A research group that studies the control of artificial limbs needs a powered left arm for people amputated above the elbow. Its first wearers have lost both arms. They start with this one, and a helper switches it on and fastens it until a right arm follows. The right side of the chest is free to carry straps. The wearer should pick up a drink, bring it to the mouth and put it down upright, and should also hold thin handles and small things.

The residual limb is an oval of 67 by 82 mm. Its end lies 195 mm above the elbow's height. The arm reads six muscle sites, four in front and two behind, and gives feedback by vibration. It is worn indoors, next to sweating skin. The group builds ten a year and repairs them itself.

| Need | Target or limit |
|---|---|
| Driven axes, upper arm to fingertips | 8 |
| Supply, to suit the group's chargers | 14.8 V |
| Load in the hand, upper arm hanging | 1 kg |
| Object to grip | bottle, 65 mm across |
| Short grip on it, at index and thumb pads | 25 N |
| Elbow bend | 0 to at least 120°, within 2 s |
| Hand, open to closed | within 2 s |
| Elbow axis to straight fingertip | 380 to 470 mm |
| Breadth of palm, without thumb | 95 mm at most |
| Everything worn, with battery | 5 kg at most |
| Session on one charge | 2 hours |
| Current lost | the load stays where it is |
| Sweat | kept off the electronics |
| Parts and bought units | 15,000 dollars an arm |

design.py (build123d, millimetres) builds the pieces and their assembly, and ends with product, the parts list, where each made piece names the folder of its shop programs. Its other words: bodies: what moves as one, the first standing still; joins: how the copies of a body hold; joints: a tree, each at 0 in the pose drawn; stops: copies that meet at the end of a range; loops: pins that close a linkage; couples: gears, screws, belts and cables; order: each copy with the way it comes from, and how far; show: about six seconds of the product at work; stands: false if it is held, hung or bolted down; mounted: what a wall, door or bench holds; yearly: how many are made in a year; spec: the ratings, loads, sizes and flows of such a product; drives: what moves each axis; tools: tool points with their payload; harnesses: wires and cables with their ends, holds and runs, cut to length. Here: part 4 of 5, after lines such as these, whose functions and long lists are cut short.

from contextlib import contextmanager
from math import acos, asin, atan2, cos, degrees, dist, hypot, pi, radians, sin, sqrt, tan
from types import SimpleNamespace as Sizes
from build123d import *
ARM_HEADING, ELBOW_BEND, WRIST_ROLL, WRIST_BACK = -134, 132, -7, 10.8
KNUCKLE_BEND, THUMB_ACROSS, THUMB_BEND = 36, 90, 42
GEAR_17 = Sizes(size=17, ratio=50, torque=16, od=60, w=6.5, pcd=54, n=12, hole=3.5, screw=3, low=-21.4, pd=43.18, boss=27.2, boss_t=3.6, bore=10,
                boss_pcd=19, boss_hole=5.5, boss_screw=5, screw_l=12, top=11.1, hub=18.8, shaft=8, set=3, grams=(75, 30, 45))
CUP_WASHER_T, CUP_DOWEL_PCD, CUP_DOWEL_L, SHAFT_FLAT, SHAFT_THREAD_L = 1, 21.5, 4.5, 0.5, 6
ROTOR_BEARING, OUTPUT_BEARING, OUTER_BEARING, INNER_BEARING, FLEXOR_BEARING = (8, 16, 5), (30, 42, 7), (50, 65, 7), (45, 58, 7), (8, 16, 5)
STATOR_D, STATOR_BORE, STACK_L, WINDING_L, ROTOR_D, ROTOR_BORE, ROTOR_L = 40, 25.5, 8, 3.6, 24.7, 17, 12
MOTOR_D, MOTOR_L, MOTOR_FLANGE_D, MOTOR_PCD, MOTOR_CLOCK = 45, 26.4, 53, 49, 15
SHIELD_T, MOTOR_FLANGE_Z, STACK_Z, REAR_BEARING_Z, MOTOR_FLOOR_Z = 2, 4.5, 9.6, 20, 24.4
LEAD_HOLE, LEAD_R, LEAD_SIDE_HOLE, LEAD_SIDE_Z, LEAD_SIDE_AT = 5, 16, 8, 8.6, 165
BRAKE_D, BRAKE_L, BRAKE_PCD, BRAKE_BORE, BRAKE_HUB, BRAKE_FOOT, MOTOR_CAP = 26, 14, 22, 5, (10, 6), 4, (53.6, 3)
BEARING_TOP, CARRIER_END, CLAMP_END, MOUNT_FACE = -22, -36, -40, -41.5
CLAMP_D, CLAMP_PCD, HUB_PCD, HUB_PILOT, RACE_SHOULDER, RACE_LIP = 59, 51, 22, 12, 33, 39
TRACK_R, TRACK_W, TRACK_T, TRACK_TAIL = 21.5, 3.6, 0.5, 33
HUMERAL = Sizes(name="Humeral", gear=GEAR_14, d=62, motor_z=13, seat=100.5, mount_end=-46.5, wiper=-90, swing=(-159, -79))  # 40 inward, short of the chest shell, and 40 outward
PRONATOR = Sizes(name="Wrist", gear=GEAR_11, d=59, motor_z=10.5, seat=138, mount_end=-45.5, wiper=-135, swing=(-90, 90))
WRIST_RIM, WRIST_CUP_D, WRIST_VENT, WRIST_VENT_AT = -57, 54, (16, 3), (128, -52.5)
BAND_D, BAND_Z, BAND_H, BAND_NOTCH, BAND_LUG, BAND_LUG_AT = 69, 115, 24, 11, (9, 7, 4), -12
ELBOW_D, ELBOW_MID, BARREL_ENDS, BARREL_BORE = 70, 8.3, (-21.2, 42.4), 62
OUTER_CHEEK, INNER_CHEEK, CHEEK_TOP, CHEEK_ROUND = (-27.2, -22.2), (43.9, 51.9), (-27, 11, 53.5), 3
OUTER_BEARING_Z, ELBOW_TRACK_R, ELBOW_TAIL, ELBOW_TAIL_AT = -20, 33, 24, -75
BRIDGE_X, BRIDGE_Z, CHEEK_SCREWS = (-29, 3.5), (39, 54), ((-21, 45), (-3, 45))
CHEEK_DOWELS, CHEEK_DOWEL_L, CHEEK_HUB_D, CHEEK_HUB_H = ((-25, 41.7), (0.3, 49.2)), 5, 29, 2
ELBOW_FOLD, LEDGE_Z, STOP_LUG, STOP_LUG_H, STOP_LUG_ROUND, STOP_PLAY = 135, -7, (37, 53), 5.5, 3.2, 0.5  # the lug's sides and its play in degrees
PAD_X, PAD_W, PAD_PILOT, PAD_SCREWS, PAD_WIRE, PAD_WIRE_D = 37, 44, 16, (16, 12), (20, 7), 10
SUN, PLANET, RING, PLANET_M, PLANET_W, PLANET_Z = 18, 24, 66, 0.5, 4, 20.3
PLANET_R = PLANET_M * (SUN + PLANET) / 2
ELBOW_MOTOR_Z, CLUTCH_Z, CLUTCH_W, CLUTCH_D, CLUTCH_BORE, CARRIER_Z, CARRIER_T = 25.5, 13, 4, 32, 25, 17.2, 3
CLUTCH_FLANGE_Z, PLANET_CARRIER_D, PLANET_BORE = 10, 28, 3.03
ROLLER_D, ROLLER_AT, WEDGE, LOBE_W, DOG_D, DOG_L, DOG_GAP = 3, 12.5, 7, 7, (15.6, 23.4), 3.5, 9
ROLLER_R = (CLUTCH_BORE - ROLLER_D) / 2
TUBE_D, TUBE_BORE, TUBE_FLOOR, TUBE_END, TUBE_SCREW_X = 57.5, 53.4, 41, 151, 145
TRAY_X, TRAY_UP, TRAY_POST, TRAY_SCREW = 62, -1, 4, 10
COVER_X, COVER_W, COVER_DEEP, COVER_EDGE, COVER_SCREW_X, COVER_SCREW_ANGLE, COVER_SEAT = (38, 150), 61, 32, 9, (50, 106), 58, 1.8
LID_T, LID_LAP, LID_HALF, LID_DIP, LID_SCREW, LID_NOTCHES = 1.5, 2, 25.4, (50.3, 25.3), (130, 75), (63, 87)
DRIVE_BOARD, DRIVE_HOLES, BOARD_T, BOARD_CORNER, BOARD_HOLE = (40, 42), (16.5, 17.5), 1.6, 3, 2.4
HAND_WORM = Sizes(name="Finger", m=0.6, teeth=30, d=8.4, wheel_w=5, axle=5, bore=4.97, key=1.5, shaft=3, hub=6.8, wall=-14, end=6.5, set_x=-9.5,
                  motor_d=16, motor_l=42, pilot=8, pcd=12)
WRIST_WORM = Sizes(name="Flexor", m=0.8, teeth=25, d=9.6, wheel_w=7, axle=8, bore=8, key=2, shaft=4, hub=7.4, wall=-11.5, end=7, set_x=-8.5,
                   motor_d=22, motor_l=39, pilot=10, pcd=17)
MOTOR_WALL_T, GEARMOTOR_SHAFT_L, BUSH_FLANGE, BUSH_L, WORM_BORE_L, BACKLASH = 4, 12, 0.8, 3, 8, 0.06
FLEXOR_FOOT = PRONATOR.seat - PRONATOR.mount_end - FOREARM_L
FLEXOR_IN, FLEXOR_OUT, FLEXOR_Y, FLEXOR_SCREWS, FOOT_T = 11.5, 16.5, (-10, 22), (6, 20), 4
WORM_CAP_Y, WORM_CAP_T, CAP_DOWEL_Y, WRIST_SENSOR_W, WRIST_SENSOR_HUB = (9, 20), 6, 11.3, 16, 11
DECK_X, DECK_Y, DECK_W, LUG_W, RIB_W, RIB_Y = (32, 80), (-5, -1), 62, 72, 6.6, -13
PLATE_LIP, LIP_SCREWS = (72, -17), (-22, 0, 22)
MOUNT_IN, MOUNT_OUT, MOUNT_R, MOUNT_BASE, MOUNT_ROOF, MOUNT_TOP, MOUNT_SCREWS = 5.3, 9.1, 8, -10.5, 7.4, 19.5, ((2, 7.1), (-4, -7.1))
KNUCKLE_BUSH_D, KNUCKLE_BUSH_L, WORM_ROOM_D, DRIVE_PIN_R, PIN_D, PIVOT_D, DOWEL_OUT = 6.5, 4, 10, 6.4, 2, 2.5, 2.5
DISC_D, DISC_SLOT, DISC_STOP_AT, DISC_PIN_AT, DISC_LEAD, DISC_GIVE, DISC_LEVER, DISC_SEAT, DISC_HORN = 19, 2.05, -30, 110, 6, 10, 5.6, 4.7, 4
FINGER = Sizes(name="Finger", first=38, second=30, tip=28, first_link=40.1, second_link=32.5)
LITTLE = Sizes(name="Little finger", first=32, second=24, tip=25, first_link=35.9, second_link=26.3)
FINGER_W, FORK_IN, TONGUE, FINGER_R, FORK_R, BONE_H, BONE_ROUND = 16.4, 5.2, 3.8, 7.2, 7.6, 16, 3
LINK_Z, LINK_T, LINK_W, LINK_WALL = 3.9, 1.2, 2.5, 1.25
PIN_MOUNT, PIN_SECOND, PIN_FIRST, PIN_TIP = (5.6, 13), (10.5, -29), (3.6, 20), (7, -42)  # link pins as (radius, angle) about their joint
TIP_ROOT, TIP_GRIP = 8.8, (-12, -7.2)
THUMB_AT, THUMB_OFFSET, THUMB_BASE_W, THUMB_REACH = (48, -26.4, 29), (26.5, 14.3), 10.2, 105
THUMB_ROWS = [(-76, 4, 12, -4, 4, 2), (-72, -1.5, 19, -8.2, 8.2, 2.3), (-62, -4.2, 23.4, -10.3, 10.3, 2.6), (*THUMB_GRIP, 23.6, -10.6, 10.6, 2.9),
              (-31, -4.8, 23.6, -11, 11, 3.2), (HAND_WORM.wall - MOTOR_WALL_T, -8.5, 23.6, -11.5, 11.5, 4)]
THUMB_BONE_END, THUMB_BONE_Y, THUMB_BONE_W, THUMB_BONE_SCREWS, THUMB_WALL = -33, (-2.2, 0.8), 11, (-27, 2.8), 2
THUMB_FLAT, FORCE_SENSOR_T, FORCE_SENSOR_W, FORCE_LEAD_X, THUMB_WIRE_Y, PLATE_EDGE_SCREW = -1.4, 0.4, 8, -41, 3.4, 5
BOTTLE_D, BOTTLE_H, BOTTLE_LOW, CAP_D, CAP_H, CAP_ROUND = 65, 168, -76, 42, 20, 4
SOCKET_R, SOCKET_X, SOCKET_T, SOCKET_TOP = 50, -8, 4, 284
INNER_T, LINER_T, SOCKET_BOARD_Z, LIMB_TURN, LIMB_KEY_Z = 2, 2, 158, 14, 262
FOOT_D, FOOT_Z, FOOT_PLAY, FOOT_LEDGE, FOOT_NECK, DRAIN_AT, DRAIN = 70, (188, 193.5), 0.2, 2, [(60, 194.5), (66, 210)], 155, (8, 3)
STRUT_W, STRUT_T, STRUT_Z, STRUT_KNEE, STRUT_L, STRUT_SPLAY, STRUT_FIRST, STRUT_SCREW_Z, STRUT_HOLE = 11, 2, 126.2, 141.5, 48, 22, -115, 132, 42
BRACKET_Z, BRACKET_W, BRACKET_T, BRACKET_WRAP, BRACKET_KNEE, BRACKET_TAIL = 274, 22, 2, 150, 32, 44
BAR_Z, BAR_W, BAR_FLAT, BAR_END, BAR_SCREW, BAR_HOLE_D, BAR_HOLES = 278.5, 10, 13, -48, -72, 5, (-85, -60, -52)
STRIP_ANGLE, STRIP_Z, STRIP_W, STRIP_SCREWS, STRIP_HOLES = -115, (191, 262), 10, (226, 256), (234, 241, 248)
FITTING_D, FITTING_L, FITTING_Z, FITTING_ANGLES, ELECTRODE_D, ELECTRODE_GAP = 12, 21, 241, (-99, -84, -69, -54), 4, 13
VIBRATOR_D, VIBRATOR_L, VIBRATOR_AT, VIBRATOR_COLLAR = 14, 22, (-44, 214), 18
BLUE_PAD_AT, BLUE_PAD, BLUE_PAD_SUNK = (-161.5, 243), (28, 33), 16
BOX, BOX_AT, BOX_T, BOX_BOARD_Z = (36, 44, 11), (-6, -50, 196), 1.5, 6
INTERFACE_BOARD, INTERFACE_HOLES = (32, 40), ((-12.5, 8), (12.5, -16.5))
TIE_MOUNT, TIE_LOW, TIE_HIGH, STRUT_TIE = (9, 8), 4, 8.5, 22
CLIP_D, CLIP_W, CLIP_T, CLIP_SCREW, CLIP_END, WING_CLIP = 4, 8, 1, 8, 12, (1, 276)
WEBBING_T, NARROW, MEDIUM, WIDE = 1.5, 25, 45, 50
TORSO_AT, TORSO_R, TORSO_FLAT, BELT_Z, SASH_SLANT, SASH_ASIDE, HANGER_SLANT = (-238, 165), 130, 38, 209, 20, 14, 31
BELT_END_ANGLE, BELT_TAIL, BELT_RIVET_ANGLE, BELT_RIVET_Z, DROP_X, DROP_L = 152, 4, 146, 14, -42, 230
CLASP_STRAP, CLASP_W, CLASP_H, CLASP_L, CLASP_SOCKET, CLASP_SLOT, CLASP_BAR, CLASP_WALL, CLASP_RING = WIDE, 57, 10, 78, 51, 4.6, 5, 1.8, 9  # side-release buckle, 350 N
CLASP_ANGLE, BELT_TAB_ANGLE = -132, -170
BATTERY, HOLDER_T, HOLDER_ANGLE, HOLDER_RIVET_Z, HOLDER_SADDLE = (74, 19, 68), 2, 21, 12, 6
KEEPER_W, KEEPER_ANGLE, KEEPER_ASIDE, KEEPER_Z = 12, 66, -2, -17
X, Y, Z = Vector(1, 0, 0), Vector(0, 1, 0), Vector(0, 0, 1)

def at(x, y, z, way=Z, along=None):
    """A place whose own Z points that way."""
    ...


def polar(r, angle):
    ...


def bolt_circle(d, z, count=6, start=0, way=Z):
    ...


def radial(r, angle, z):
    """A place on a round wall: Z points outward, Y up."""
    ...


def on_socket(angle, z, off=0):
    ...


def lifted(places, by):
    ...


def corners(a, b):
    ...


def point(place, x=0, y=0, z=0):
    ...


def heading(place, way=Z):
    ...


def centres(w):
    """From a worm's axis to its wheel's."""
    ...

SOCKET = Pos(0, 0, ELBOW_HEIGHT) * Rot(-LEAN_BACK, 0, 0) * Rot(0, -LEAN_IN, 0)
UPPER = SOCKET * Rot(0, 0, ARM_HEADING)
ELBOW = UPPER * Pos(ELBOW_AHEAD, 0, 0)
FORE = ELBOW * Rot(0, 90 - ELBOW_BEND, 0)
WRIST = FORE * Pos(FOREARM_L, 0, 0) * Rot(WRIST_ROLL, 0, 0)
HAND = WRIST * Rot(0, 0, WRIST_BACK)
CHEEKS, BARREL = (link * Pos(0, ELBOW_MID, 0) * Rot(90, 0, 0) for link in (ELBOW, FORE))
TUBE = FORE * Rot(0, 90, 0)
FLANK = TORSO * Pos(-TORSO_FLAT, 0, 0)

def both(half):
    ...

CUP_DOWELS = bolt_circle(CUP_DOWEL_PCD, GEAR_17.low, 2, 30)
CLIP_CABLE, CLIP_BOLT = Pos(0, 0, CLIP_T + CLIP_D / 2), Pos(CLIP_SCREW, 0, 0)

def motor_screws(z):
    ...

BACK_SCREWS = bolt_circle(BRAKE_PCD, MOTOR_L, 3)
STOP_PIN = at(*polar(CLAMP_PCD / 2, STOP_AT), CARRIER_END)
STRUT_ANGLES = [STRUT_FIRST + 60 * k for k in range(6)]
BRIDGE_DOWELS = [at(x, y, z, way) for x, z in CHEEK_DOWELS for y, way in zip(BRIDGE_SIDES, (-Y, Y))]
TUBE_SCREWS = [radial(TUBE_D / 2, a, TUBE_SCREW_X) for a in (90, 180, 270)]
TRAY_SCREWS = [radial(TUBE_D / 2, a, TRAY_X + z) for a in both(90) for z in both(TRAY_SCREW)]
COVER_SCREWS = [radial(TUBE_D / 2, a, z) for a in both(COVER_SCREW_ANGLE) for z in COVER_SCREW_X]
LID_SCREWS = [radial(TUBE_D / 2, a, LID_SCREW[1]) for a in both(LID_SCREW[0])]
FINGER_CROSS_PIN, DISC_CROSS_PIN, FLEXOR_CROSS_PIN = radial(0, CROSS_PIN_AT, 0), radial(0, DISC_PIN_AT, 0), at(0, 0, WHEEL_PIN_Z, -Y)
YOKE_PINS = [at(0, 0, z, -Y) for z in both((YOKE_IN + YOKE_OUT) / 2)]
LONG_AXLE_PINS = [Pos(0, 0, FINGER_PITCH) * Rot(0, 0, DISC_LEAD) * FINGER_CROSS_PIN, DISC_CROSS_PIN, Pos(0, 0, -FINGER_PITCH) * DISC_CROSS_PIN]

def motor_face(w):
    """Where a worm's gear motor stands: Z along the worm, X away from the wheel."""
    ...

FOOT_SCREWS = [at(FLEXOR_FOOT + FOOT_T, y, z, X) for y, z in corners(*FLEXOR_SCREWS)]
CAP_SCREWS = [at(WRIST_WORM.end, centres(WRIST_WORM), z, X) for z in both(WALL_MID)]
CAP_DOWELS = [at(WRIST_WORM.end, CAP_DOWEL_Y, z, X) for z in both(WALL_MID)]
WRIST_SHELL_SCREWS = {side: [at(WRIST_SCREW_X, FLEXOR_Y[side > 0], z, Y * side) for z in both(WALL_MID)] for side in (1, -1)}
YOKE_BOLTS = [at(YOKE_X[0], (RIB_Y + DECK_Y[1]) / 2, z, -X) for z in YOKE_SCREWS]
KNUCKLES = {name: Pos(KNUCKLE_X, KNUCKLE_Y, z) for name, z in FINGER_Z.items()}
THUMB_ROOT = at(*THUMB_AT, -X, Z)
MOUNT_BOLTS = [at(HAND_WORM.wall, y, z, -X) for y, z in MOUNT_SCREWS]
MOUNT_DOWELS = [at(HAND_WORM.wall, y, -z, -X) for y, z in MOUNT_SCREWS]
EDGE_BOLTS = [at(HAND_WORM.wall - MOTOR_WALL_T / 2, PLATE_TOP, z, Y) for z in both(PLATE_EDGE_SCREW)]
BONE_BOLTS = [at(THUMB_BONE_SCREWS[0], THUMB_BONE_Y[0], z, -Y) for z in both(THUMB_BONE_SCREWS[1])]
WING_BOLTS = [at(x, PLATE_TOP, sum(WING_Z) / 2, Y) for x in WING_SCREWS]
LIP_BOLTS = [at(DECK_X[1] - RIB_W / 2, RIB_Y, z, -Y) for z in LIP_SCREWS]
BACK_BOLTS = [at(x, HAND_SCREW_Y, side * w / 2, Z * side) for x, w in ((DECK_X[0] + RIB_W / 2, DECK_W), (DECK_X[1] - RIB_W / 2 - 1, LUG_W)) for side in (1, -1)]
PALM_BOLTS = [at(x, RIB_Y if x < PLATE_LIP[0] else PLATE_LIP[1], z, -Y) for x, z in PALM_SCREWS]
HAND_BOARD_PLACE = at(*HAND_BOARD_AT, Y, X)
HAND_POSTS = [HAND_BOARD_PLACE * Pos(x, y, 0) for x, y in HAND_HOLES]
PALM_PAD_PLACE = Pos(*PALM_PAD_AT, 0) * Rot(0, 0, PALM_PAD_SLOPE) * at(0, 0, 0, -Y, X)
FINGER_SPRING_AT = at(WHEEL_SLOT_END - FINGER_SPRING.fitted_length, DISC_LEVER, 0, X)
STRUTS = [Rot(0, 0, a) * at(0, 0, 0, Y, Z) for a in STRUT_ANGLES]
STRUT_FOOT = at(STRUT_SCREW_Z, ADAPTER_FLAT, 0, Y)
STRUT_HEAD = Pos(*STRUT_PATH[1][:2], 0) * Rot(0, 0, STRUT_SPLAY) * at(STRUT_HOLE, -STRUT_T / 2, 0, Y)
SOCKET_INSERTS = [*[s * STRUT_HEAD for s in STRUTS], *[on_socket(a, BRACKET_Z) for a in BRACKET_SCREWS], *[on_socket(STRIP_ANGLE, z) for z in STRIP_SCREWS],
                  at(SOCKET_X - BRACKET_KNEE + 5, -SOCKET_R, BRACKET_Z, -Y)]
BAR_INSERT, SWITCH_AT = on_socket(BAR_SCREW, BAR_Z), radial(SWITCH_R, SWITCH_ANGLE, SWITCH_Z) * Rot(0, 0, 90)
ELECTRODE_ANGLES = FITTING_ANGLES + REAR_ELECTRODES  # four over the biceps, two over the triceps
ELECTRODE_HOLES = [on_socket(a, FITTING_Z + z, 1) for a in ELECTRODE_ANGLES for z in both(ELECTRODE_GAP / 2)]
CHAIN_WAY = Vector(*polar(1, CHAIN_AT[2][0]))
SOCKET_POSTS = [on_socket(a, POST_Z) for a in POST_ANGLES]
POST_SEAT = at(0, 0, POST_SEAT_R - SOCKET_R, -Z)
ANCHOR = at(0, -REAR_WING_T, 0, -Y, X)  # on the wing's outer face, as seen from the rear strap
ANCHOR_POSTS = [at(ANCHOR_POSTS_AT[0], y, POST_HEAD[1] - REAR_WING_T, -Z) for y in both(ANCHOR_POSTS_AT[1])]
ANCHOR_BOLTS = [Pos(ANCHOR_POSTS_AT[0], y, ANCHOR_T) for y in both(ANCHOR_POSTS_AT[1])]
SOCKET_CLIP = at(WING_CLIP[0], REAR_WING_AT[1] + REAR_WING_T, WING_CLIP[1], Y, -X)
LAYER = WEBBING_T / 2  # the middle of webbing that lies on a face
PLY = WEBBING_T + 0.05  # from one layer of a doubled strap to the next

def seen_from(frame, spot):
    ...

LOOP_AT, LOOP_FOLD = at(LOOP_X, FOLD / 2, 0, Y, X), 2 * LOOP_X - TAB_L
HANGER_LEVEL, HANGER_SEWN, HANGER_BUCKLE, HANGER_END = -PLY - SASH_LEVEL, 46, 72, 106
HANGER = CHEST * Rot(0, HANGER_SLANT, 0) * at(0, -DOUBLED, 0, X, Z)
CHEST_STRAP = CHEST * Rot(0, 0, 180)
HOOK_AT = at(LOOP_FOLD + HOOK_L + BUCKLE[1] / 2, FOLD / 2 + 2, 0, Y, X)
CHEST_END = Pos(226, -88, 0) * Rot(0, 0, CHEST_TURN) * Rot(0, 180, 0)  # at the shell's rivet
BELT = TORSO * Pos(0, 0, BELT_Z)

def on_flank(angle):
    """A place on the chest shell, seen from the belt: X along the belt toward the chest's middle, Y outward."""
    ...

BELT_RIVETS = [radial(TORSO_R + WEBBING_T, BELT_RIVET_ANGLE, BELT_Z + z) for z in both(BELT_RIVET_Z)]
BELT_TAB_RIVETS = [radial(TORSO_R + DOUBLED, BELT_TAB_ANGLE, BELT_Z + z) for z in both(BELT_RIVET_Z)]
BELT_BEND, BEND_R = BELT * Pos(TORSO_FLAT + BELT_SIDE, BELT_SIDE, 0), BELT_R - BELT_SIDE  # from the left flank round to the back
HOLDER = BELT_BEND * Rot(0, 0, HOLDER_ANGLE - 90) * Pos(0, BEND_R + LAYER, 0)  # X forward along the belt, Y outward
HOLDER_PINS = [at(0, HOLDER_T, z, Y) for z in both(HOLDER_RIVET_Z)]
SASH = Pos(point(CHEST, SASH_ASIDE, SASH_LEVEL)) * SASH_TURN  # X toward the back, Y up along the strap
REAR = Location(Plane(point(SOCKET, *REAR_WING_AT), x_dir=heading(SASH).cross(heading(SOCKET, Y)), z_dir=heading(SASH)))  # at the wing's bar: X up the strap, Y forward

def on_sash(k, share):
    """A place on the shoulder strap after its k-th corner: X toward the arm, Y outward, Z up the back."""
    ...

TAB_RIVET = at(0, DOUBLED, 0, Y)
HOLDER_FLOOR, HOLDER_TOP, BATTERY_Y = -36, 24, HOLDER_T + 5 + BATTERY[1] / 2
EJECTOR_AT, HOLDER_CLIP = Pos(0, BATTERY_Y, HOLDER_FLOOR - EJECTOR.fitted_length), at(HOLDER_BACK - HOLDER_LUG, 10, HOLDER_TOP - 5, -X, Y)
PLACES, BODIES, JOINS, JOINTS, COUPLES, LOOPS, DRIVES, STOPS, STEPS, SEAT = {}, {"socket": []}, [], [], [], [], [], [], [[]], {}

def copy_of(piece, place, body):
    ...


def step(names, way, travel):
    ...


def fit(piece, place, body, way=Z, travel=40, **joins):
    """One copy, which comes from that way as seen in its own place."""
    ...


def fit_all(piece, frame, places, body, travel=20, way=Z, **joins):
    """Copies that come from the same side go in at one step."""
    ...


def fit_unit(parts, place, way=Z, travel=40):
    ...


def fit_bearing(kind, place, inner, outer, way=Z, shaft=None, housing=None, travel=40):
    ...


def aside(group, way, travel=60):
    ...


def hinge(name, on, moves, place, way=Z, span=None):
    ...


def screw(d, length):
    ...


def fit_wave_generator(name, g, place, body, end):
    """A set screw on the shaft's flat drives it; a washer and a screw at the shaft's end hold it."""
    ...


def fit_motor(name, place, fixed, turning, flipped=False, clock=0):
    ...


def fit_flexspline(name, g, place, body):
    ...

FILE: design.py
def fit_rotator(r, place, out, fixed, moving, joint, tail):
    g, name, turning = r.gear, r.name, f"{r.name.lower()} rotor"
    fit(f"{name} carrier", place, fixed)
    with aside(f"{name} hub", heading(place, -Z)):
        centre = fit(f"{name} hub", out, moving)
        for z in (CARRIER_END + OUTPUT_BEARING[2], CARRIER_END):
            fit_bearing("Output", place * Pos(0, 0, z), moving, fixed, -Z, centre)
    fit("Carrier shim", place * Pos(0, 0, CARRIER_END), fixed, -Z)
    with aside(f"{name} clamp ring", heading(place, -Z)):
        ring = fit("Clamp ring", place, fixed)
        stop = fit("Pin 3x8", place * STOP_PIN * Pos(0, 0, -8), fixed, -Z, press=ring)
    fit_all(screw(2.5, 6), place, bolt_circle(CLAMP_PCD, CLAMP_END + 2.7, 6, 30, -Z), fixed)
    track = fit("Rotator sensor track", place * Pos(0, 0, CLAMP_END - TRACK_T) * Rot(0, 0, tail), fixed, -Z, glue=ring)
    flexspline = fit_flexspline(name, g, out, moving)
    fit(f"{name} circular spline", place, fixed)
    if r is HUMERAL:
        fit("Socket adapter", place, fixed)
    fit_all(screw(3, 14) if r is HUMERAL else screw(2.5, 10), place, bolt_circle(g.pcd, 8.5 if r is HUMERAL else g.w), fixed, 50)
    with aside(f"{name} motor", heading(place)):
        motor = fit_motor(name, place * Pos(0, 0, r.motor_z), fixed, turning, clock=180 * (r is PRONATOR))
        generator = fit_wave_generator(name, g, place, turning, place * at(0, 0, 0, -Z))
    fit_all(screw(2, 10), motor.place, motor_screws(MOTOR_FLANGE_Z), fixed, 40)
    motor.brake = copy_of("Brake body", motor.place * Rot(0, 0, 120 * (r is PRONATOR)), fixed)  # turned so that its leads clear the motor's
    hub = copy_of("Brake hub", place * Pos(0, 0, r.motor_z), turning)
    step([motor.brake, hub], heading(place), 40)
    JOINS.append([hub, motor.shaft, "glue"])  # retaining compound on the flat
    fit_all(screw(2, 8), motor.place, lifted(BACK_SCREWS, BRAKE_FOOT), fixed)
    fit("Hub shim", out * Pos(0, 0, CARRIER_END), moving, -Z)
    mount = fit(f"{name} mount", out * Rot(0, 0, WRIST_VENT_AT[0] * (r is PRONATOR)), moving, -Z)
    STOPS.extend({"joint": joint, "at": end, "between": [mount, stop]} for j in JOINTS if j["name"] == joint for end in j["range"])
    fit("Sensor wiper", out * at(*polar(TRACK_R, r.wiper), CLAMP_END - TRACK_T, -Z), moving, glue=mount)  # set, then locked with thread locker
    hinge(turning, fixed, turning, place)
    COUPLES.append({"follows": turning, "drive": joint, "ratio": -g.ratio, "between": [generator, flexspline], "unit": True})
    motor.track = track
    return motor


def fit_elbow():
    g = GEAR_17
    barrel = fit("Elbow barrel", BARREL, "forearm")
    fit_bearing("Outer elbow", BARREL * Pos(0, 0, OUTER_BEARING_Z), "upper arm", "forearm", -Z, housing=barrel)
    cheek = fit("Outer cheek", CHEEKS, "upper arm", -Z)
    STOPS.extend({"joint": "elbow", "at": bend - ELBOW_BEND, "between": [barrel, cheek]} for bend in (0, ELBOW_FOLD))
    flexspline = fit_flexspline("Elbow", g, CHEEKS, "upper arm")
    fit_all("Coiled pin 3x8", CHEEKS, lifted(CUP_DOWELS, 8 / 2 - CUP_DOWEL_L), "upper arm", way=-Z, press=cheek)
    fit("Elbow circular spline", BARREL, "forearm", travel=60)
    with aside("Clutch and planets", heading(BARREL), 70):
        housing = fit("Clutch housing", BARREL, "forearm")
        fit_bearing("Rotor", BARREL * Pos(0, 0, CLUTCH_Z - ROTOR_BEARING[2]), "elbow clutch", "forearm", Z, housing=housing)
        fit("Clutch ring", BARREL * Pos(0, 0, CLUTCH_Z), "forearm", glue=housing)  # retaining compound leaves its bore true
        fit("Clutch cam", BARREL, "elbow clutch")
        fit("Cam spacer", BARREL * Pos(0, 0, g.w - 0.3), "elbow clutch", -Z)
        generator = fit_wave_generator("Elbow", g, BARREL * Pos(0, 0, g.w - 0.3) * Rot(180, 0, 0), "elbow clutch", BARREL * at(0, 0, g.w - 0.3 - g.top, -Z))
        out, across = polar(ROLLER_R, ROLLER_AT)
        lobes = [Rot(0, 0, 120 * k) * Pos(out, 0, CLUTCH_Z + 0.1) for k in range(3)]
        fit_all("Clutch roller", BARREL, [p * Pos(0, y, 0) for p in lobes for y in both(across)], "elbow clutch")
        fit_all("Roller spring", BARREL, lobes, "elbow clutch")
        with aside("Planet carrier", heading(BARREL)):
            carrier = fit("Planet carrier", BARREL * Pos(0, 0, CARRIER_Z) * Rot(0, 0, 60), "elbow clutch")
            fit_all("Pin 3x10", BARREL, bolt_circle(2 * PLANET_R, CLUTCH_Z + 1, 3, 60), "elbow clutch", press=carrier)
        ring = fit("Ring gear", BARREL * Pos(0, 0, PLANET_Z + 0.2), "forearm", glue=housing)
        for k in range(3):
            place, body = BARREL * Rot(0, 0, 60 + 120 * k) * Pos(PLANET_R, 0, PLANET_Z), f"planet {k + 1}"
            planet = fit("Planet gear", place * Rot(0, 0, 180 / PLANET), body)
            hinge(body, "elbow clutch", body, place)
            COUPLES.append({"follows": body, "drive": "elbow clutch", "ratio": -RING / PLANET, "between": [planet, ring], "planet": True})
    fit_all(screw(3, 16), BARREL, bolt_circle(g.pcd, CLUTCH_FLANGE_Z, g.n), "forearm", 55)
    with aside("Elbow motor", heading(BARREL)):
        motor = fit_motor("Elbow", BARREL * Pos(0, 0, ELBOW_MOTOR_Z) * Rot(0, 0, 180), "forearm", "elbow rotor", True)
        sun = fit("Sun gear", BARREL * Pos(0, 0, PLANET_Z), "elbow rotor", -Z, glue=motor.shaft)
    fit_all(screw(2, 10), motor.place, motor_screws(MOTOR_FLANGE_Z), "forearm", 40)
    motor.track = fit("Elbow sensor track", BARREL * Pos(0, 0, BARREL_ENDS[1]) * Rot(0, 0, ELBOW_TAIL_AT), "forearm", glue=barrel)
    hinge("elbow rotor", "forearm", "elbow rotor", BARREL)
    COUPLES.insert(0, {"follows": "elbow clutch", "drive": "elbow", "ratio": g.ratio, "between": [generator, flexspline], "unit": True})
    COUPLES.append({"follows": "elbow rotor", "drive": "elbow clutch", "ratio": 1 + RING / SUN, "between": [sun, planet], "planet": True})
    return motor


def worm_place(w, frame, bend):
    """The worm's thread meets a gap of the wheel: every other half pitch it lies the other way up."""
    return frame * at(0, centres(w), 0, X, Y if round((90 + bend) * w.teeth / 180) % 2 else -Y)


def fit_gear_motor(w, frame, body, turning, wall, way=-Z):
    """Bush, motor and screws in a worm drive's wall."""
    face = frame * motor_face(w)
    fit(f"{w.name} worm bush", face * Pos(0, 0, MOTOR_WALL_T), body, press=wall)
    motor = fit_unit([(f"{w.name} gear motor", body), (f"{w.name} gear motor shaft", turning)], face, way, 60)
    fit_all(screw(2, 5), face, bolt_circle(w.pcd, MOTOR_WALL_T - 2.1, 2, 90), body)
    return motor


def fit_worm_screw(w, frame, turning):
    fit("Set screw M2x2", frame * at(w.set_x, centres(w) + w.shaft / 2 - SHAFT_FLAT + 2, 0, Y), turning, travel=6)


def couple_worm(w, frame, body, joint, turning, between, sense):
    hinge(turning, body, turning, frame * motor_face(w))
    COUPLES.append({"follows": turning, "drive": joint, "ratio": sense * w.teeth, "between": between})


def fit_flexor():
    w = WRIST_WORM
    frame = fit("Flexor frame", WRIST, "wrist")
    motor = fit_gear_motor(w, WRIST, "wrist", "flexor worm", frame)
    driver = fit("Flexor worm", worm_place(w, WRIST, -WRIST_BACK), "flexor worm")
    fit_worm_screw(w, WRIST, "flexor worm")
    fit_all("Pin 2x6", WRIST, lifted(CAP_DOWELS, DOWEL_OUT - 6), "wrist", press=frame)
    with aside("Worm cap", heading(WRIST, X)):
        cap = fit("Worm cap", WRIST, "wrist")
        fit("Flexor worm bush", WRIST * at(w.end, centres(w), 0, -X), "wrist", press=cap)
    fit_all(screw(2.5, 10), WRIST, lifted(CAP_SCREWS, WORM_CAP_T), "wrist")
    seated = [fit_bearing("Flexor", WRIST * at(0, 0, side * (FLEXOR_IN + 1), Z * side), "hand", "wrist")[1] for side in (1, -1)]
    JOINS.extend([ring, frame, "glue"] for ring in seated)  # retaining compound in the reamed seats
    sensor = [copy_of("Wrist sensor", WRIST * Pos(0, 0, -FLEXOR_IN), "wrist"), copy_of("Wrist sensor rotor", HAND * Pos(0, 0, -FLEXOR_IN), "hand")]
    step(sensor, heading(WRIST, -Y), 30)
    JOINS.append([sensor[0], frame, "glue"])
    return motor, driver


def fit_dowels(frame, body, plate):
    fit_all("Pin 2x6", frame, lifted(MOUNT_DOWELS, -DOWEL_OUT), body, way=-Z, press=plate)


def fit_cross_pin(piece, place, body, *through):
    pin = fit(piece, place, body, travel=30)
    JOINS.extend([pin, other, "press"] for other in through)


def fit_knuckle(frame, body, turning=None, bend=0):
    """A mount with its bushes, and its worm if it is driven."""
    mount = fit("Worm knuckle" if turning else "Plain knuckle", frame, body)
    for side in (1, -1):
        fit("Knuckle bush", frame * at(0, 0, side * (MOUNT_IN - 0.1), Z * side), body, press=mount)
    if turning:
        fit("Finger worm bush", frame * at(HAND_WORM.end, centres(HAND_WORM), 0, -X), body, press=mount)
        return fit("Finger worm", worm_place(HAND_WORM, frame, bend), turning, -Z)


def follow(anchor, bone, length, pin, bar):
    """The next phalanx and the crossed link that sets it, from the link's anchor and the bone before."""
    joint = bone * Pos(length, 0, 0)
    a = point(joint.inverse(), *anchor)
    angle = degrees(atan2(a.Y, a.X) + acos((a.length ** 2 + pin[0] ** 2 - bar ** 2) / (2 * a.length * pin[0])))
    return joint * Rot(0, 0, angle - pin[1]), joint * at(*a, Z, Vector(*polar(pin[0], angle)) - a)


def fit_finger(name):
    f, frame = LITTLE if name == "little" else FINGER, HAND * KNUCKLES[name]
    body, driven = "index" if name == "index" else "fingers", name in ("index", "middle")
    bend = KNUCKLE_BEND - DISC_LEAD * (name == "middle")
    first = frame * Rot(0, 0, -bend)
    second, first_link = follow(point(frame, *polar(*PIN_MOUNT)), first, f.first, PIN_SECOND, f.first_link)
    tip, second_link = follow(point(first * Pos(f.first, 0, 0), *polar(*PIN_FIRST)), second, f.second, PIN_TIP, f.second_link)
    fit_dowels(frame, "hand", "Knuckle plate-1")
    with aside(f"{name} finger", heading(frame, X), 30):
        driver = fit_knuckle(frame, "hand", driven and f"{body} worm", bend)
        with aside(f"{name} phalanges", heading(frame, -Y), 30):
            bone = fit(f"{f.name} first phalanx", first, body)
            if not driven:  # a slave pin holds the disc against it until the axle goes in
                fit("Finger spring", first * FINGER_SPRING_AT, body, -Z)
            wheel = fit("Finger wheel" if driven else "Drive disc", first, body, -X)
            fit("Pin 2x8", first * Pos(*polar(DRIVE_PIN_R, 0 if driven else DISC_STOP_AT), -TONGUE), body, press=bone)
            fit("Pin 2x8", second_link * Pos(0, 0, LINK_Z + LINK_T - 8), body, press=bone)
            fit(f"{f.name} second link", second_link * Pos(0, 0, LINK_Z), f"{name} second link")
            with aside(f"{name} fingertip", heading(frame, -Z), 20):
                end = fit(f"{f.name} tip", tip, f"{name} tip")
                fit("Pin 2x10", tip * Pos(*polar(*PIN_TIP), LINK_Z + LINK_T - 10), f"{name} tip", press=end)
                fit("Finger pad", tip * Pos(f.tip, 0, 0), f"{name} tip", -Y, glue=end)
            fork = fit(f"{f.name} second phalanx", second, f"{name} second", Y)
            fit(f"{f.name} first link", first_link * Pos(0, 0, -LINK_Z - LINK_T), f"{name} first link", -Y)
            for joint in (second, tip, second * Pos(*polar(*PIN_SECOND), 0)):
                fit("Pin 2.5x16", joint * Pos(0, 0, -8), f"{name} second", press=fork)
        fit("Pin 2.5x5", frame * at(*polar(*PIN_MOUNT), -LINK_Z, -Z), "hand", press=BODIES["hand"][-3 - driven])
    fit_all(screw(2, 6), frame, lifted(MOUNT_BOLTS, MOTOR_WALL_T - 2.1), "hand", 50)
    if driven:
        fit_worm_screw(HAND_WORM, frame, f"{body} worm")
        couple_worm(HAND_WORM, frame, "hand", body, f"{body} worm", [driver, wheel], -1)
    for part, on, place in (("second", body, second), ("tip", f"{name} second", tip), ("first link", "hand", first_link), ("second link", body, second_link)):
        hinge(f"{name} {part}", on, f"{name} {part}", place, -Z)
    for bar, part, place, pin in (("first link", "second", second, PIN_SECOND), ("second link", "tip", tip, PIN_TIP)):
        LOOPS.append({"between": [f"{name} {bar}", f"{name} {part}"], "at": point(place, *polar(*pin)), "axis": heading(frame)})
    return wheel


OPPOSITION = HAND * THUMB_ROOT
THUMB_BASE = OPPOSITION * Rot(0, 0, -THUMB_ACROSS)
THUMB_WHEEL = THUMB_BASE * at(THUMB_OFFSET[0], 0, THUMB_OFFSET[1], Y, -X)
THUMB = THUMB_WHEEL * Rot(0, 0, THUMB_BEND)


def fit_thumb_drive(piece, frame, body, joint, bend):
    plate = fit(piece, frame, body)
    fit_dowels(frame, body, plate)
    motor = fit_gear_motor(HAND_WORM, frame, body, f"{joint} worm", plate)
    with aside(f"{joint} mount", heading(frame, X), 30):
        driver = fit_knuckle(frame, body, f"{joint} worm", bend)
    fit_all(screw(2, 8), frame, lifted(MOUNT_BOLTS, MOTOR_WALL_T), body, 50)
    fit_worm_screw(HAND_WORM, frame, f"{joint} worm")
    DRIVES.append({"joint": joint, "by": motor, **FINGER_DRIVE})
    return driver


def fit_thumb():
    base, wheels = fit("Thumb base", THUMB_BASE, "thumb base"), []
    for place in (THUMB_BASE, THUMB_WHEEL):
        wheels.append(fit("Finger wheel", place, "thumb base", -X))
        fit("Pin 2x8", place * Pos(DRIVE_PIN_R, 0, -4), "thumb base", press=base)
    with aside("Thumb", heading(THUMB, Y)):
        driver = fit_thumb_drive("Thumb plate", THUMB, "thumb", "thumb flexion", THUMB_BEND)
        shell = fit("Thumb shell", THUMB, "thumb", -X, 60)
        fit_all("Button screw M2.5x5", THUMB, lifted(BONE_BOLTS, THUMB_WALL), "thumb")
        fit_all(screw(2, 6), THUMB, lifted(EDGE_BOLTS, 1.9), "thumb")
        fit("Thumb cable grip", THUMB * at(THUMB_ROWS[-1][0] - 7, THUMB_WIRE_Y - 1, -7, -Z), "thumb", glue=shell)
        fit("Force sensor", THUMB, "thumb", -Y, glue=shell)
        fit("Thumb pad", THUMB, "thumb", -Y, glue=shell)
    fit("Short axle", THUMB_WHEEL, "thumb base", press=wheels[1])
    couple_worm(HAND_WORM, THUMB, "thumb", "thumb flexion", "thumb flexion worm", [driver, wheels[1]], -1)
    with aside("Opposition drive", heading(OPPOSITION, Y)):
        driver = fit_thumb_drive("Opposition plate", OPPOSITION, "hand", "thumb opposition", THUMB_ACROSS)
    fit("Short axle", THUMB_BASE, "thumb base", -Z, press=wheels[0])
    couple_worm(HAND_WORM, OPPOSITION, "hand", "thumb opposition", "thumb opposition worm", [driver, wheels[0]], -1)


def fit_hand():
    fit("Palm frame", HAND, "hand")
    TIES["palm"] = fit("Tie mount", HAND * at(64, DECK_Y[0], -6, -Y, -Z), "hand", glue="Palm frame-1"), TIE_LOW
    with aside("Thumb with both drives", heading(HAND, -Y)):
        fit_thumb()
    fit_all(screw(2, 6), OPPOSITION, lifted(EDGE_BOLTS, 1.9), "hand")
    fit_all("Button screw M3x8", OPPOSITION, lifted(WING_BOLTS, 2.2), "hand")
    with aside("Knuckle plate with fingers", heading(HAND, X), 70):
        plate = fit("Knuckle plate", HAND, "hand")
        for name, joint in (("index", "index"), ("middle", "fingers")):
            DRIVES.append({"joint": joint, "by": fit_gear_motor(HAND_WORM, HAND * KNUCKLES[name], "hand", f"{joint} worm", plate), **FINGER_DRIVE})
        wheels = {name: fit_finger(name) for name in KNUCKLES}
        fit("Short axle", HAND * KNUCKLES["index"] * Rot(0, 0, -KNUCKLE_BEND), "index", press=wheels["index"])
        shaft = fit("Long axle", HAND * KNUCKLES["ring"] * Rot(0, 0, -KNUCKLE_BEND), "fingers", -Z, 70)
        for name, place in zip(("middle", "ring", "little"), LONG_AXLE_PINS):
            fit_cross_pin("Coiled pin 2x10", SEAT[shaft] * place, "fingers", wheels[name], shaft)
    fit_all("Button screw M3x10", HAND, lifted(LIP_BOLTS, 4), "hand", 14)
    fit("Wrist yoke", HAND, "hand", -X)
    fit_all(screw(3, 8), HAND, lifted(YOKE_BOLTS, -3), "hand", 50)
    fit("Hand board", HAND * HAND_BOARD_PLACE, "hand")
    fit_all(screw(2, 6), HAND, lifted(HAND_POSTS, BOARD_T), "hand")


def fit_socket():
    fit("Amber band", SOCKET * Pos(0, 0, BAND_Z), "socket", glue="Socket adapter-1")
    with aside("Socket frame", heading(SOCKET)):
        frame = fit("Socket frame", SOCKET, "socket")
        fit_all("Insert", SOCKET, [*SOCKET_INSERTS, BAR_INSERT, SOCKET_CLIP * CLIP_BOLT], "socket", press=frame)  # knurled, and melted in
        fit_all("Anchor post", REAR * ANCHOR, ANCHOR_POSTS, "socket")
        fit("Strap anchor", REAR * ANCHOR, "socket")
        fit_all("Button screw M3x5", REAR * ANCHOR, ANCHOR_BOLTS, "socket")
        fit_all("Electrode bush", SOCKET, lifted(ELECTRODE_HOLES, -1 - SOCKET_T), "socket", glue=frame)
        STEPS[-1].append({"put": [copy_of("Drive board", SOCKET * Pos(0, 0, SOCKET_BOARD_Z) * Rot(0, 0, 180), "socket")],
                          "path": [heading(SOCKET, move) for move in (8 * Z, 8 * Z + SOCKET_X / 2 * X, 140 * Z)]})
        fit_all("Tapping screw 2.2x6.5", SOCKET, [Pos(x, y, SOCKET_BOARD_Z + BOARD_T) for x, y in corners(*DRIVE_HOLES)], "socket", 150)
    fit("Power switch", SOCKET * SWITCH_AT, "socket", snap=frame)
    for place in STRUTS:
        fit("Strut", SOCKET * place, "socket", Y, 15)
        fit_all("Button screw M3x6", SOCKET * place, lifted([STRUT_FOOT, STRUT_HEAD], STRUT_T), "socket", 12)
    fit("Socket bracket", SOCKET, "socket", Vector(*polar(1, -20)), 140)
    fit("Drilled strip", SOCKET * on_socket(STRIP_ANGLE, 0), "socket", travel=15)
    fit_all("Button screw M3x5", SOCKET, lifted(SOCKET_INSERTS[6:], BRACKET_T), "socket", 12)
    fit("Bracket bar", SOCKET * Pos(SOCKET_X, 0, BAR_Z), "socket", Vector(*polar(1, BAR_SCREW)), 15)
    fit("Button screw M3x8", SOCKET * BAR_INSERT * Pos(0, 0, 2 * BRACKET_T), "socket", travel=12)
    fit("Blue pad", SOCKET * Pos(SOCKET_X, 0, BLUE_PAD_AT[1]) * Rot(0, 0, BLUE_PAD_AT[0]), "socket", X, glue=frame)
    fit("White chain", SOCKET, "socket", CHAIN_WAY, glue=frame)
    fit("Vibrator", SOCKET * on_socket(*VIBRATOR_AT, VIBRATOR_COLLAR / 2 + 0.2) * Rot(-90, 0, 0), "socket", -Y, glue=frame)
    box = SOCKET * at(*BOX_AT, -Y, X)
    fit("Interface box", box, "socket", glue=frame)
    fit("Interface board", box * Pos(0, 0, BOX_BOARD_Z), "socket")
    fit("Interface lid", box, "socket")
    fit_all("Tapping screw 2.2x13", box, [Pos(x, y, BOX[2] + 2.5) for x, y in INTERFACE_HOLES], "socket")


def thread_strap(piece, place, **joins):
    """Webbing that is threaded through loops and buckles, which it then holds captive."""
    name = fit(piece, place, "socket", **joins)
    STEPS[-1][-1] = {"put": [name], "in_place": "threaded"}
    return name


def fit_tab(name, place):
    with aside(name, heading(place, Y), 15):
        loop = fit("Strap loop", place * LOOP_AT, "socket")
        thread_strap("Strap tab", place)
    return loop


def fit_clip(place):
    clip = fit("Cable clip", place, "socket", travel=15)
    fit("Button screw M3x6", place * CLIP_BOLT * Pos(0, 0, 2 * CLIP_T), "socket", travel=12)
    return clip


def fit_harness():
    fit("Chest shell", FLANK, "socket")
    fit_unit([("Belt buckle socket", "socket"), ("Belt buckle plug", "socket")], BELT * on_flank(CLASP_ANGLE) * at(CLASP_SOCKET - CLASP_L / 2, LAYER, 0, Y, X))
    thread_strap("Belt tab", BELT)
    fit_all("Rivet 4x5.5", FLANK, BELT_TAB_RIVETS, "socket")
    belt = thread_strap("Belt", BELT)
    fit_all("Rivet 4x4", FLANK, BELT_RIVETS, "socket")
    holder = fit("Battery holder", HOLDER, "socket", Y)
    fit_all("Rivet 4x3.5", HOLDER, HOLDER_PINS, "socket")
    fit("Flank pad", BELT_BEND, "socket", Vector(*polar(-1, HOLDER_ANGLE)), sew=belt)
    fit("Lead keeper", BELT_BEND * Rot(0, 0, KEEPER_ANGLE) * at(BEND_R + LAYER, 0, KEEPER_Z, Y, Z), "socket", Y, sew=belt)
    fit("Insert", HOLDER * HOLDER_CLIP * CLIP_BOLT, "socket", travel=15, press=holder)
    fit_clip(HOLDER * HOLDER_CLIP)
    fit("Ejector spring", HOLDER * EJECTOR_AT, "socket", travel=90, press=holder)
    fit("Battery", HOLDER * Pos(0, BATTERY_Y, HOLDER_FLOOR), "socket", travel=80, snap=holder)
    fit("Drop strap", BELT * at(DROP_X, -TORSO_R - WEBBING_T, WIDE / 2 - 4, -Y, X), "socket", sew=belt)
    fit_tab("Shell tab", CHEST_STRAP * CHEST_END)
    fit("Rivet 4x5.5", CHEST_STRAP * CHEST_END * TAB_RIVET, "socket")


# Torques at the joints: motor 0.1 N m (0.14 at the 6 A limit) through strain wave gears of 70 % and planets of 90 %; the wrist's is limited to 3 A.
# Finger motors give 0.14 N m at 0.6 A (0.23 at the 1 A limit), the flexor's 0.2 (0.37 at 1.5 A), through worms of 38 % on bronze, thrust faces included.
FINGER_DRIVE = {"rated": 1.6, "peak": 2.6, "speed": 72, "brake": True}
HUMERAL_PLACE, WRIST_PLACE = SOCKET * Pos(0, 0, HUMERAL.seat) * Rot(0, 0, STRUT_ANGLES[2]), FORE * Pos(PRONATOR.seat, 0, 0) * Rot(0, -90, 0)
HUMERAL_OUT, WRIST_OUT = UPPER * Pos(0, 0, HUMERAL.seat), WRIST_PLACE * Rot(0, 0, -WRIST_ROLL)
hinge("humeral rotation", "socket", "upper arm", HUMERAL_PLACE, Z, [a + STRUT_ANGLES[2] - ARM_HEADING for a in HUMERAL.swing])
hinge("elbow", "upper arm", "forearm", ELBOW, -Y, [-ELBOW_BEND, ELBOW_FOLD - ELBOW_BEND])
hinge("wrist rotation", "forearm", "wrist", WRIST_PLACE, Z, [a + WRIST_ROLL for a in PRONATOR.swing])
hinge("wrist flexion", "wrist", "hand", WRIST, Z, [-90 - WRIST_BACK, 60 - WRIST_BACK])
hinge("index", "hand", "index", HAND * KNUCKLES["index"], -Z, [-KNUCKLE_BEND, 90 - KNUCKLE_BEND])
hinge("fingers", "hand", "fingers", HAND * KNUCKLES["ring"], -Z, [DISC_LEAD - KNUCKLE_BEND, 90 + DISC_LEAD - KNUCKLE_BEND])
hinge("thumb opposition", "hand", "thumb base", OPPOSITION, -Z, [-THUMB_ACROSS, 90 - THUMB_ACROSS])
hinge("thumb flexion", "thumb base", "thumb", THUMB, Z, [-THUMB_BEND, THUMB_REACH - THUMB_BEND])
hinge("elbow clutch", "forearm", "elbow clutch", BARREL)

HUMERAL_MOTOR = fit_rotator(HUMERAL, HUMERAL_PLACE, HUMERAL_OUT, "socket", "upper arm", "humeral rotation", -120)
with aside("Elbow bridge", heading(ELBOW, -Z)):
    fit_all("Pin 3x10", ELBOW, lifted(BRIDGE_DOWELS, -CHEEK_DOWEL_L), "upper arm", press=fit("Elbow bridge", ELBOW, "upper arm"))
fit_all(screw(3, 20), UPPER, bolt_circle(HUB_PCD, BRIDGE_Z[1] - 4, 6, 30, -Z), "upper arm", 40)
fit_socket()
with aside("Elbow", heading(ELBOW, Y), 110):
    ELBOW_MOTOR = fit_elbow()
with aside("Inner cheek", heading(CHEEKS)):
    fit_bearing("Inner elbow", BARREL * Pos(0, 0, INNER_CHEEK[0]), "forearm", "upper arm", -Z, housing=fit("Inner cheek", CHEEKS, "upper arm"))
fit("Sensor wiper", CHEEKS * Pos(0, ELBOW_TRACK_R, BARREL_ENDS[1] + TRACK_T), "upper arm", glue="Inner cheek-1")  # set, then locked with thread locker
fit_all("Button screw M4x12", CHEEKS, [at(x, y, OUTER_CHEEK[0], -Z) for x, y in CHEEK_SCREWS], "upper arm")
fit_all("Button screw M4x16", CHEEKS, [at(x, y, INNER_CHEEK[1]) for x, y in CHEEK_SCREWS], "upper arm")
fit("Motor cap", ELBOW_MOTOR.place, "forearm")
fit_all(screw(2, 5), ELBOW_MOTOR.place, lifted(BACK_SCREWS, 1), "forearm")
fit("Release plug", ELBOW_MOTOR.place * Pos(0, 0, MOTOR_L + MOTOR_CAP[1]), "forearm", snap="Motor cap-1")
fit("Forearm frame", TUBE, "forearm")
fit_all(screw(4, 10), TUBE, [Pos(x, y, TUBE_FLOOR) for x, y in corners(*PAD_SCREWS)], "forearm", 124)
fit("Cable bush", TUBE * at(PAD_WIRE[1], -PAD_WIRE[0], TUBE_FLOOR, -Z), "forearm", -Z, 124, press="Forearm frame-1")
with aside("Board stack", heading(TUBE), 124):
    TRAY = FORE * Pos(TRAY_X, 0, TRAY_UP)
    fit("Board tray", TUBE * Pos(0, 0, TRAY_X), "forearm")
    for turn in (0, 180):
        fit("Drive board", TRAY * Rot(turn, 0, 0) * Pos(0, 0, TRAY_POST), "forearm")
    fit_all(screw(2, 14), TRAY, [Pos(x, y, TRAY_POST + BOARD_T) for x, y in corners(*DRIVE_HOLES)], "forearm")
    fit_all("Nut M2", TRAY, [at(x, y, -TRAY_POST - BOARD_T, -Z) for x, y in corners(*DRIVE_HOLES)], "forearm")
fit_all("Tapping screw 2.2x6.5", TUBE, TRAY_SCREWS, "forearm", 10)
with aside("Wrist rotator", heading(TUBE), 70):
    WRIST_MOTOR = fit_rotator(PRONATOR, WRIST_PLACE, WRIST_OUT, "forearm", "wrist", "wrist rotation", 0)
    fit_all(screw(3, 12), WRIST_OUT, bolt_circle(HUB_PCD, PRONATOR.mount_end + 3.2, 6, 30, -Z), "wrist")
fit_all("Button screw M3x6", TUBE, TUBE_SCREWS, "forearm", 10)
with aside("Wrist flexor", heading(TUBE)):
    FLEXOR_MOTOR, FLEXOR_WORM = fit_flexor()
for foot in FOOT_SCREWS:
    STEPS[-1].append({"put": [copy_of(screw(3, 8), WRIST * foot, "wrist")], "path": [heading(WRIST, X) * 20, heading(WRIST) * 2 * foot.position.Z]})

TIES = {name: (fit(piece, place, body, glue=on), height) for name, piece, height, place, body, on in (
    ("rotator", "Tie mount", TIE_LOW, SOCKET * radial(HUMERAL.d / 2, -25, 84) * Rot(0, 0, -45), "socket", "Humeral carrier-1"),
    ("band", "Tie mount", TIE_LOW, SOCKET * radial(BAND_D / 2 - 1, -25, 133) * Rot(0, 0, -90), "socket", "Amber band-1"),
    ("strut", "White tie mount", TIE_LOW, SOCKET * STRUTS[0] * STRUT_HEAD * Pos(0, STRUT_TIE - STRUT_HOLE, STRUT_T) * Rot(0, 0, 90), "socket", "Strut-1"),
    ("socket", "Tie mount", TIE_LOW, SOCKET * on_socket(75, 226) * Rot(0, 0, -90), "socket", "Socket frame-1"),
    ("elbow", "Tie mount", TIE_LOW, TUBE * radial(TUBE_D / 2, 107, 54) * Rot(0, 0, 45), "forearm", "Forearm frame-1"),
    ("forearm", "Tie mount", TIE_LOW, TUBE * radial(TUBE_D / 2, 107, 92) * Rot(0, 0, 160), "forearm", "Forearm frame-1"),
    ("wrist", "Tie mount", TIE_LOW, WRIST * at(FLEXOR_FOOT + 2, 0, -PRONATOR.d / 2, -Z, X), "wrist", "Wrist mount-1"),
    ("flexor", "Tall tie mount", TIE_HIGH, WRIST * at(-24, 0, -FLEXOR_OUT, -Z, X), "wrist", "Flexor frame-1"))}
FLEXOR_WHEEL = fit("Flexor wheel", HAND, "hand", heading(Rot(0, 0, -WRIST_BACK), -Y))
with aside("Hand", heading(HAND, X)):
    fit_hand()
FLEXOR_AXLE = fit("Flexor axle", HAND, "hand", -Z, 60, press="Wrist sensor rotor-1")
fit_cross_pin("Spring pin 2.5x16", HAND * FLEXOR_CROSS_PIN, "hand", FLEXOR_WHEEL, FLEXOR_AXLE)
for place in YOKE_PINS:
    fit_cross_pin("Spring pin 2.5x16", HAND * place, "hand", "Wrist yoke-1", FLEXOR_AXLE)
couple_worm(WRIST_WORM, WRIST, "wrist", "wrist flexion", "flexor worm", [FLEXOR_WORM, FLEXOR_WHEEL], 1)
for side, half in ((1, "back"), (-1, "palm")):
    fit(f"Wrist {half} shell", WRIST, "wrist", Y * side)
    fit_all("Button screw M2.5x6", WRIST, lifted(WRIST_SHELL_SCREWS[side], 2), "wrist")
for half, bolts, path in (("back", BACK_BOLTS, [40 * Y]), ("palm", PALM_BOLTS, [-13 * Y, -100 * Z])):
    STEPS[-1].append({"put": [copy_of(f"Hand {half} shell", HAND, "hand")], "path": [heading(HAND, move) for move in path]})
    for bolt in lifted(bolts, 2):
        fit("Button screw M2.5x5" if bolt.position.Y < PLATE_LIP[1] else "Button screw M2.5x6", HAND * bolt, "hand", travel=20)
fit("Palm pad", HAND * PALM_PAD_PLACE, "hand", travel=10, glue="Hand palm shell-1")
fit("Forearm cover", TUBE, "forearm", X)
fit_all(screw(2, 4), TUBE, lifted(COVER_SCREWS, COVER_SEAT), "forearm")
STEPS[-1].append({"put": [copy_of("Forearm lid", TUBE, "forearm")], "path": [heading(TUBE, move) for move in (9 * Z, 25 * (Z - X))]})
fit_all(screw(2, 4), TUBE, lifted(LID_SCREWS, LID_T), "forearm", 8)
with aside("Inner socket", heading(SOCKET), 110):  # it comes out to reach the humeral board
    fit("Inner socket", SOCKET, "socket")
    fit("Foot seal", SOCKET * Pos(SOCKET_X, 0, sum(FOOT_Z) / 2), "socket", -Z)
fit_all("Socket post", SOCKET, [p * POST_SEAT for p in SOCKET_POSTS], "socket")
fit_all("Button screw M3x8", SOCKET, SOCKET_POSTS, "socket", 12)
fit("Socket liner", SOCKET, "socket", travel=110)  # it buttons over the electrodes' contacts, and peels out for washing
for k, angle in enumerate(ELECTRODE_ANGLES):
    electrode = fit("Electrode", SOCKET * Pos(SOCKET_X, 0, FITTING_Z) * Rot(0, 0, angle) * Pos(SOCKET_R + FITTING_D / 2, 0, 0), "socket", X)
    JOINS += [[electrode, f"Electrode bush-{2 * k + n}", "press"] for n in (1, 2)]
CHEST_LOOP = fit_tab("Chest tab", CHEST_STRAP)
fit_tab("Hanger tab", HANGER)
fit("Rivet 4x8", HANGER * TAB_RIVET, "socket")
fit("Slide buckle", HANGER * at(HANGER_BUCKLE, HANGER_LEVEL + PLY + LAYER, 0, Y, X), "socket")
thread_strap("Hanger strap", HANGER)
thread_strap("Rear strap", REAR)
thread_strap("Shoulder strap", SASH, sew="Hanger strap-1")
for spot in ((5, 0.38), (4, 0.5), (3, 0.7)):
    fit("Lead keeper", on_sash(*spot), "socket", Y, sew="Shoulder strap-1")
fit_clip(SOCKET * SOCKET_CLIP)
with aside("Harness", -Z, 400):
    fit_harness()
HOOK = fit("Strap hook", CHEST_STRAP * HOOK_AT, "socket", linked=CHEST_LOOP)
STEPS[-1][-1] = {"put": [HOOK], "path": [heading(CHEST_STRAP, move) for move in (-3.9 * X, 20 * Y)]}
thread_strap("Chest strap", CHEST_STRAP)  # its far end is sewn back on itself round the loop
JOINS += [["Shoulder strap-1", strap, "sew"] for strap in ("Belt-1", "Rear strap-1")]
GRIP = HAND * Pos(*seen_from(HAND, point(SEAT["Finger pad-1"], TIP_GRIP[0], TIP_GRIP[1] + 0.1 - BOTTLE_D / 2)), 0)
with aside("Bottle", heading(HAND), 130):
    BOTTLE = fit("Bottle", GRIP * Pos(0, 0, BOTTLE_LOW), "bottle")
    fit("Bottle cap", GRIP * Pos(0, 0, BOTTLE_LOW + BOTTLE_H), "bottle", press=BOTTLE)
JOINTS.append({"name": "bottle", "type": "slide", "on": "hand", "moves": "bottle", "at": GRIP.position, "axis": heading(HAND, -Z), "range": [0, 170], "loose": True})
DRIVES[:0] = [{"joint": "humeral rotation", "by": HUMERAL_MOTOR.by, "rated": 7, "peak": 9.8, "speed": 120, "brake": True},
              {"joint": "elbow", "by": ELBOW_MOTOR.by, "rated": 14.7, "peak": 20, "speed": 125, "brake": True},
              {"joint": "wrist rotation", "by": WRIST_MOTOR.by, "rated": 2.5, "peak": 5, "speed": 240, "brake": True},
              {"joint": "wrist flexion", "by": FLEXOR_MOTOR, "rated": 1.9, "peak": 3.5, "speed": 90, "brake": True}]

# ---- Wiring
# VBAT, 14.8 V, 6.3 A time-lag fuse in the pack's holder: battery, power switch, then with CAN to the humeral, wrist and elbow drive boards and the hand board, all in AWG20.
# The controllers share 6 A of battery current over CAN. A bridge draws its motor's current times its duty, so every axis keeps its torque and only speeds are cut:
# the elbow at its rated torque and speed (4.4 A) leaves 1.6 A for the other axes.
# VAUX, 14.8 V, 0.5 A fuse on the humeral board: interface board, vibrator and brake; the wrist board has the same for its own brake. VFLEX, 1.5 A fuse on the hand board: wrist flexor.
# +3V3, 100 mA, from each board's own regulator: controllers, Hall sensors, encoders, potentiometers, electrodes, force sensor.
# Humeral rotator, elbow, wrist rotator: a DRV8316 each (8 A peak), which its controller holds to 6 A for seconds and 4.4 A without end (the wrist to 3).
# Wrist flexor: its own driver, through the hand bus. Fingers and thumb: two DRV8847 (limited to 1 A), through their motor leads.
# The digits' counts are stored at each stop, and the worms keep them true; after a release by key they home at 0.2 A, opening onto their knuckles' stops.
# The power switch cuts all drives; the two rotators' brakes, the elbow's clutch and the worms then hold without current, and a hex key winds elbow, wrist flexor and digits.
# Past 105 degrees the elbow closes at a third of its speed, and backs off by 20 degrees if its current rises by 0.6 A (36 N in the fold).
# The humeral board lies under the inner socket's sealed foot; its plugs are packed with silicone grease against spray from the windows.
PINS = {"bus": "VBAT GND CANH CANL", "aux": "VAUX GND CANH CANL", "phases": "U V W", "halls": "+3V3 GND HALL_U HALL_V HALL_W", "position": "+3V3 POS GND",
        "gear motor": "M{0}A M{0}B +3V3 GND ENC{0}A ENC{0}B", "flexor": "VFLEX GND FLEX_PWM FLEX_DIR", "force": "+3V3 FORCE", "electrode": "+3V3 EMG{0} GND", "vibrator": "VAUX VIB",
        "brake": "VAUX BRAKE"}
COLOURS = {"VBAT": "red", "VAUX": "red", "VFLEX": "red", "+3V3": "red", "GND": "black", "CANH": "white", "CANL": "brown"}
HARNESSES = []


def plug(board, ref, **more):
    return {"board": board, "ref": ref, **more}


def motor_plugs(board, **more):
    """The leads are threaded through the motor's cup before their housings go on."""
    return {"phases": plug(board, "J3", fitted_in_place=True, **more), "halls": plug(board, "J4", fitted_in_place=True, **more)}


def lead(copy, spot, out, row, by="lead", pitch=0.6):
    """Where wires leave a unit, in its own coordinates."""
    return {"on": copy, "by": by, "at": point(SEAT[copy], *spot), "out": heading(SEAT[copy], out), "row": heading(SEAT[copy], row), "pitch": pitch}


def hold(frame, spot, along, **how):
    return {"at": point(frame, *spot), "along": heading(frame, Vector(along).normalized()), **how}


def tied(name, bundle=3.8):
    mount, height = TIES[name]
    return hold(SEAT[mount], (0, 0, height + bundle / 2 + 0.1), X, tie=mount)


def held(copy, spot, along):
    return hold(SEAT[copy], spot, along, by=copy, after="@Harness")


def via(frame, *spots):
    return [point(frame, *spot) for spot in spots]


def sleeved(*run):
    return {"via": list(run), "cover": "sleeve"}


def wires(nets, a, b, size, amps=0.02, first=(1, 1), colour=None):
    spare = ("yellow", "blue", "green", "orange", "violet", "grey")
    return [[net, f"{a}.{first[0] + k}", f"{b}.{first[1] + k}", f"{size} {colour or COLOURS.get(net, spare[k])}", amps] for k, net in enumerate(nets.split())]


def bus(a, b, amps=6, insulation="silicone"):
    return wires("VBAT GND", a, b, f"AWG20 {insulation}", amps) + wires("CANH CANL", a, b, f"AWG26 {insulation}", first=(3, 3))


def gear_motor_wires(n, size):
    nets = PINS["gear motor"].format(n).split()
    return wires(" ".join(nets[:2]), "motor", "hand", size, 1) + wires(" ".join(nets[2:]), "motor", "hand", size, first=(3, 3))


def harness(name, after, ends, holds, runs, cores):
    HARNESSES.append({"name": name, "after": after, "ends": ends, "holds": holds, "runs": runs, "wires": cores})


FINE, HUMERAL_BOARD, WRIST_BOARD, ELBOW_BOARD = "AWG32 PTFE", "Drive board-1", "Drive board-2", "Drive board-3"
MOTOR_WIRES = wires(PINS["phases"], "motor", "phases", "AWG22 PTFE", 4.4) + wires(PINS["halls"], "motor", "halls", FINE, first=(4, 1))
SENSOR_WIRES = wires(PINS["position"], "track", "position", FINE)
REAR_LEAD = ((-LEAD_R, 0, STACK_L / 2 + WINDING_L), Z, Y, "lead", 0.45)
TRACK_LEAD = ((TRACK_TAIL - 0.8, 0, TRACK_T), Z, Y, "solder", 1.5)

harness("Humeral motor", "Tapping screw 2.2x6.5-4",
        {"motor": lead(HUMERAL_MOTOR.windings, *REAR_LEAD), **motor_plugs(HUMERAL_BOARD)},
        {"fork": hold(SOCKET, (-25, -2, 166), Z)},
        [sleeved("motor", 35, *via(SOCKET, (-16, -1.4, 143), (-23, -2, 154)), "fork"), ["fork", 42, *via(SOCKET, (-20, 0, 179), (-9, 0, 184)), "phases"],
         ["fork", 60, *via(SOCKET, (-20, -16, 177), (-2, -22, 176)), "halls"]], MOTOR_WIRES)
harness("Brake", "Tapping screw 2.2x6.5-4",
        {"coil": lead(HUMERAL_MOTOR.brake, (*polar(BRAKE_D / 2, -30), MOTOR_L + BRAKE_L - 4), Vector(*polar(1, -30)), Z, pitch=1), "board": plug(HUMERAL_BOARD, "J7")}, {},
        [["coil", 50, *via(SOCKET, (23, -7, 154), (25, 0, 166), (20, 0.5, 172)), "board"]], wires(PINS["brake"], "coil", "board", "AWG28 PTFE", 0.15))
harness("Humeral sensor", "Strut-6", {"track": lead(HUMERAL_MOTOR.track, *TRACK_LEAD), "position": plug(HUMERAL_BOARD, "J5")},
        {"tape": hold(SOCKET, (*polar(HUMERAL.d / 2 + 0.8, -112), 96), Z, by="tape", on="Humeral carrier-1"), "strut": {**tied("strut", 1.2), "after": "White tie mount-1"}},
        [["track", 35, "tape", 70, *via(SOCKET, (-12, -34, 116), (-14, -35, 140)), "strut", 55, *via(SOCKET, (-10, -43, 170), (-2, -34, 172)), "position"]],
        wires(PINS["position"], "track", "position", FINE, colour="white"))
harness("Interface bus", "Interface board-1", {"drive": plug(HUMERAL_BOARD, "J6"), "box": plug("Interface board-1", "J6")}, {},
        [["box", 75, *via(SOCKET, (-3, -52, 163), (5, -36, 169), (13, -18, 176)), "drive"]], wires(PINS["aux"], "drive", "box", "AWG28 silicone", 0.1))
ELECTRODE_LEAD = ((0, 0, -FITTING_L / 2), -Z, Y)
for n, length in enumerate((14, 17, 23, 32), 1):
    harness(f"Electrode {n}", "Electrode-6", {"electrode": lead(f"Electrode-{n}", *ELECTRODE_LEAD), "box": plug("Interface board-1", f"J{n}", keyed="by its length")}, {},
            [["electrode", length, "box"]], wires(PINS["electrode"].format(n), "electrode", "box", FINE, colour="grey"))
CONE = SOCKET * Pos(-5.5, 0, 196)  # the rear electrodes' leads go round the frame at this height
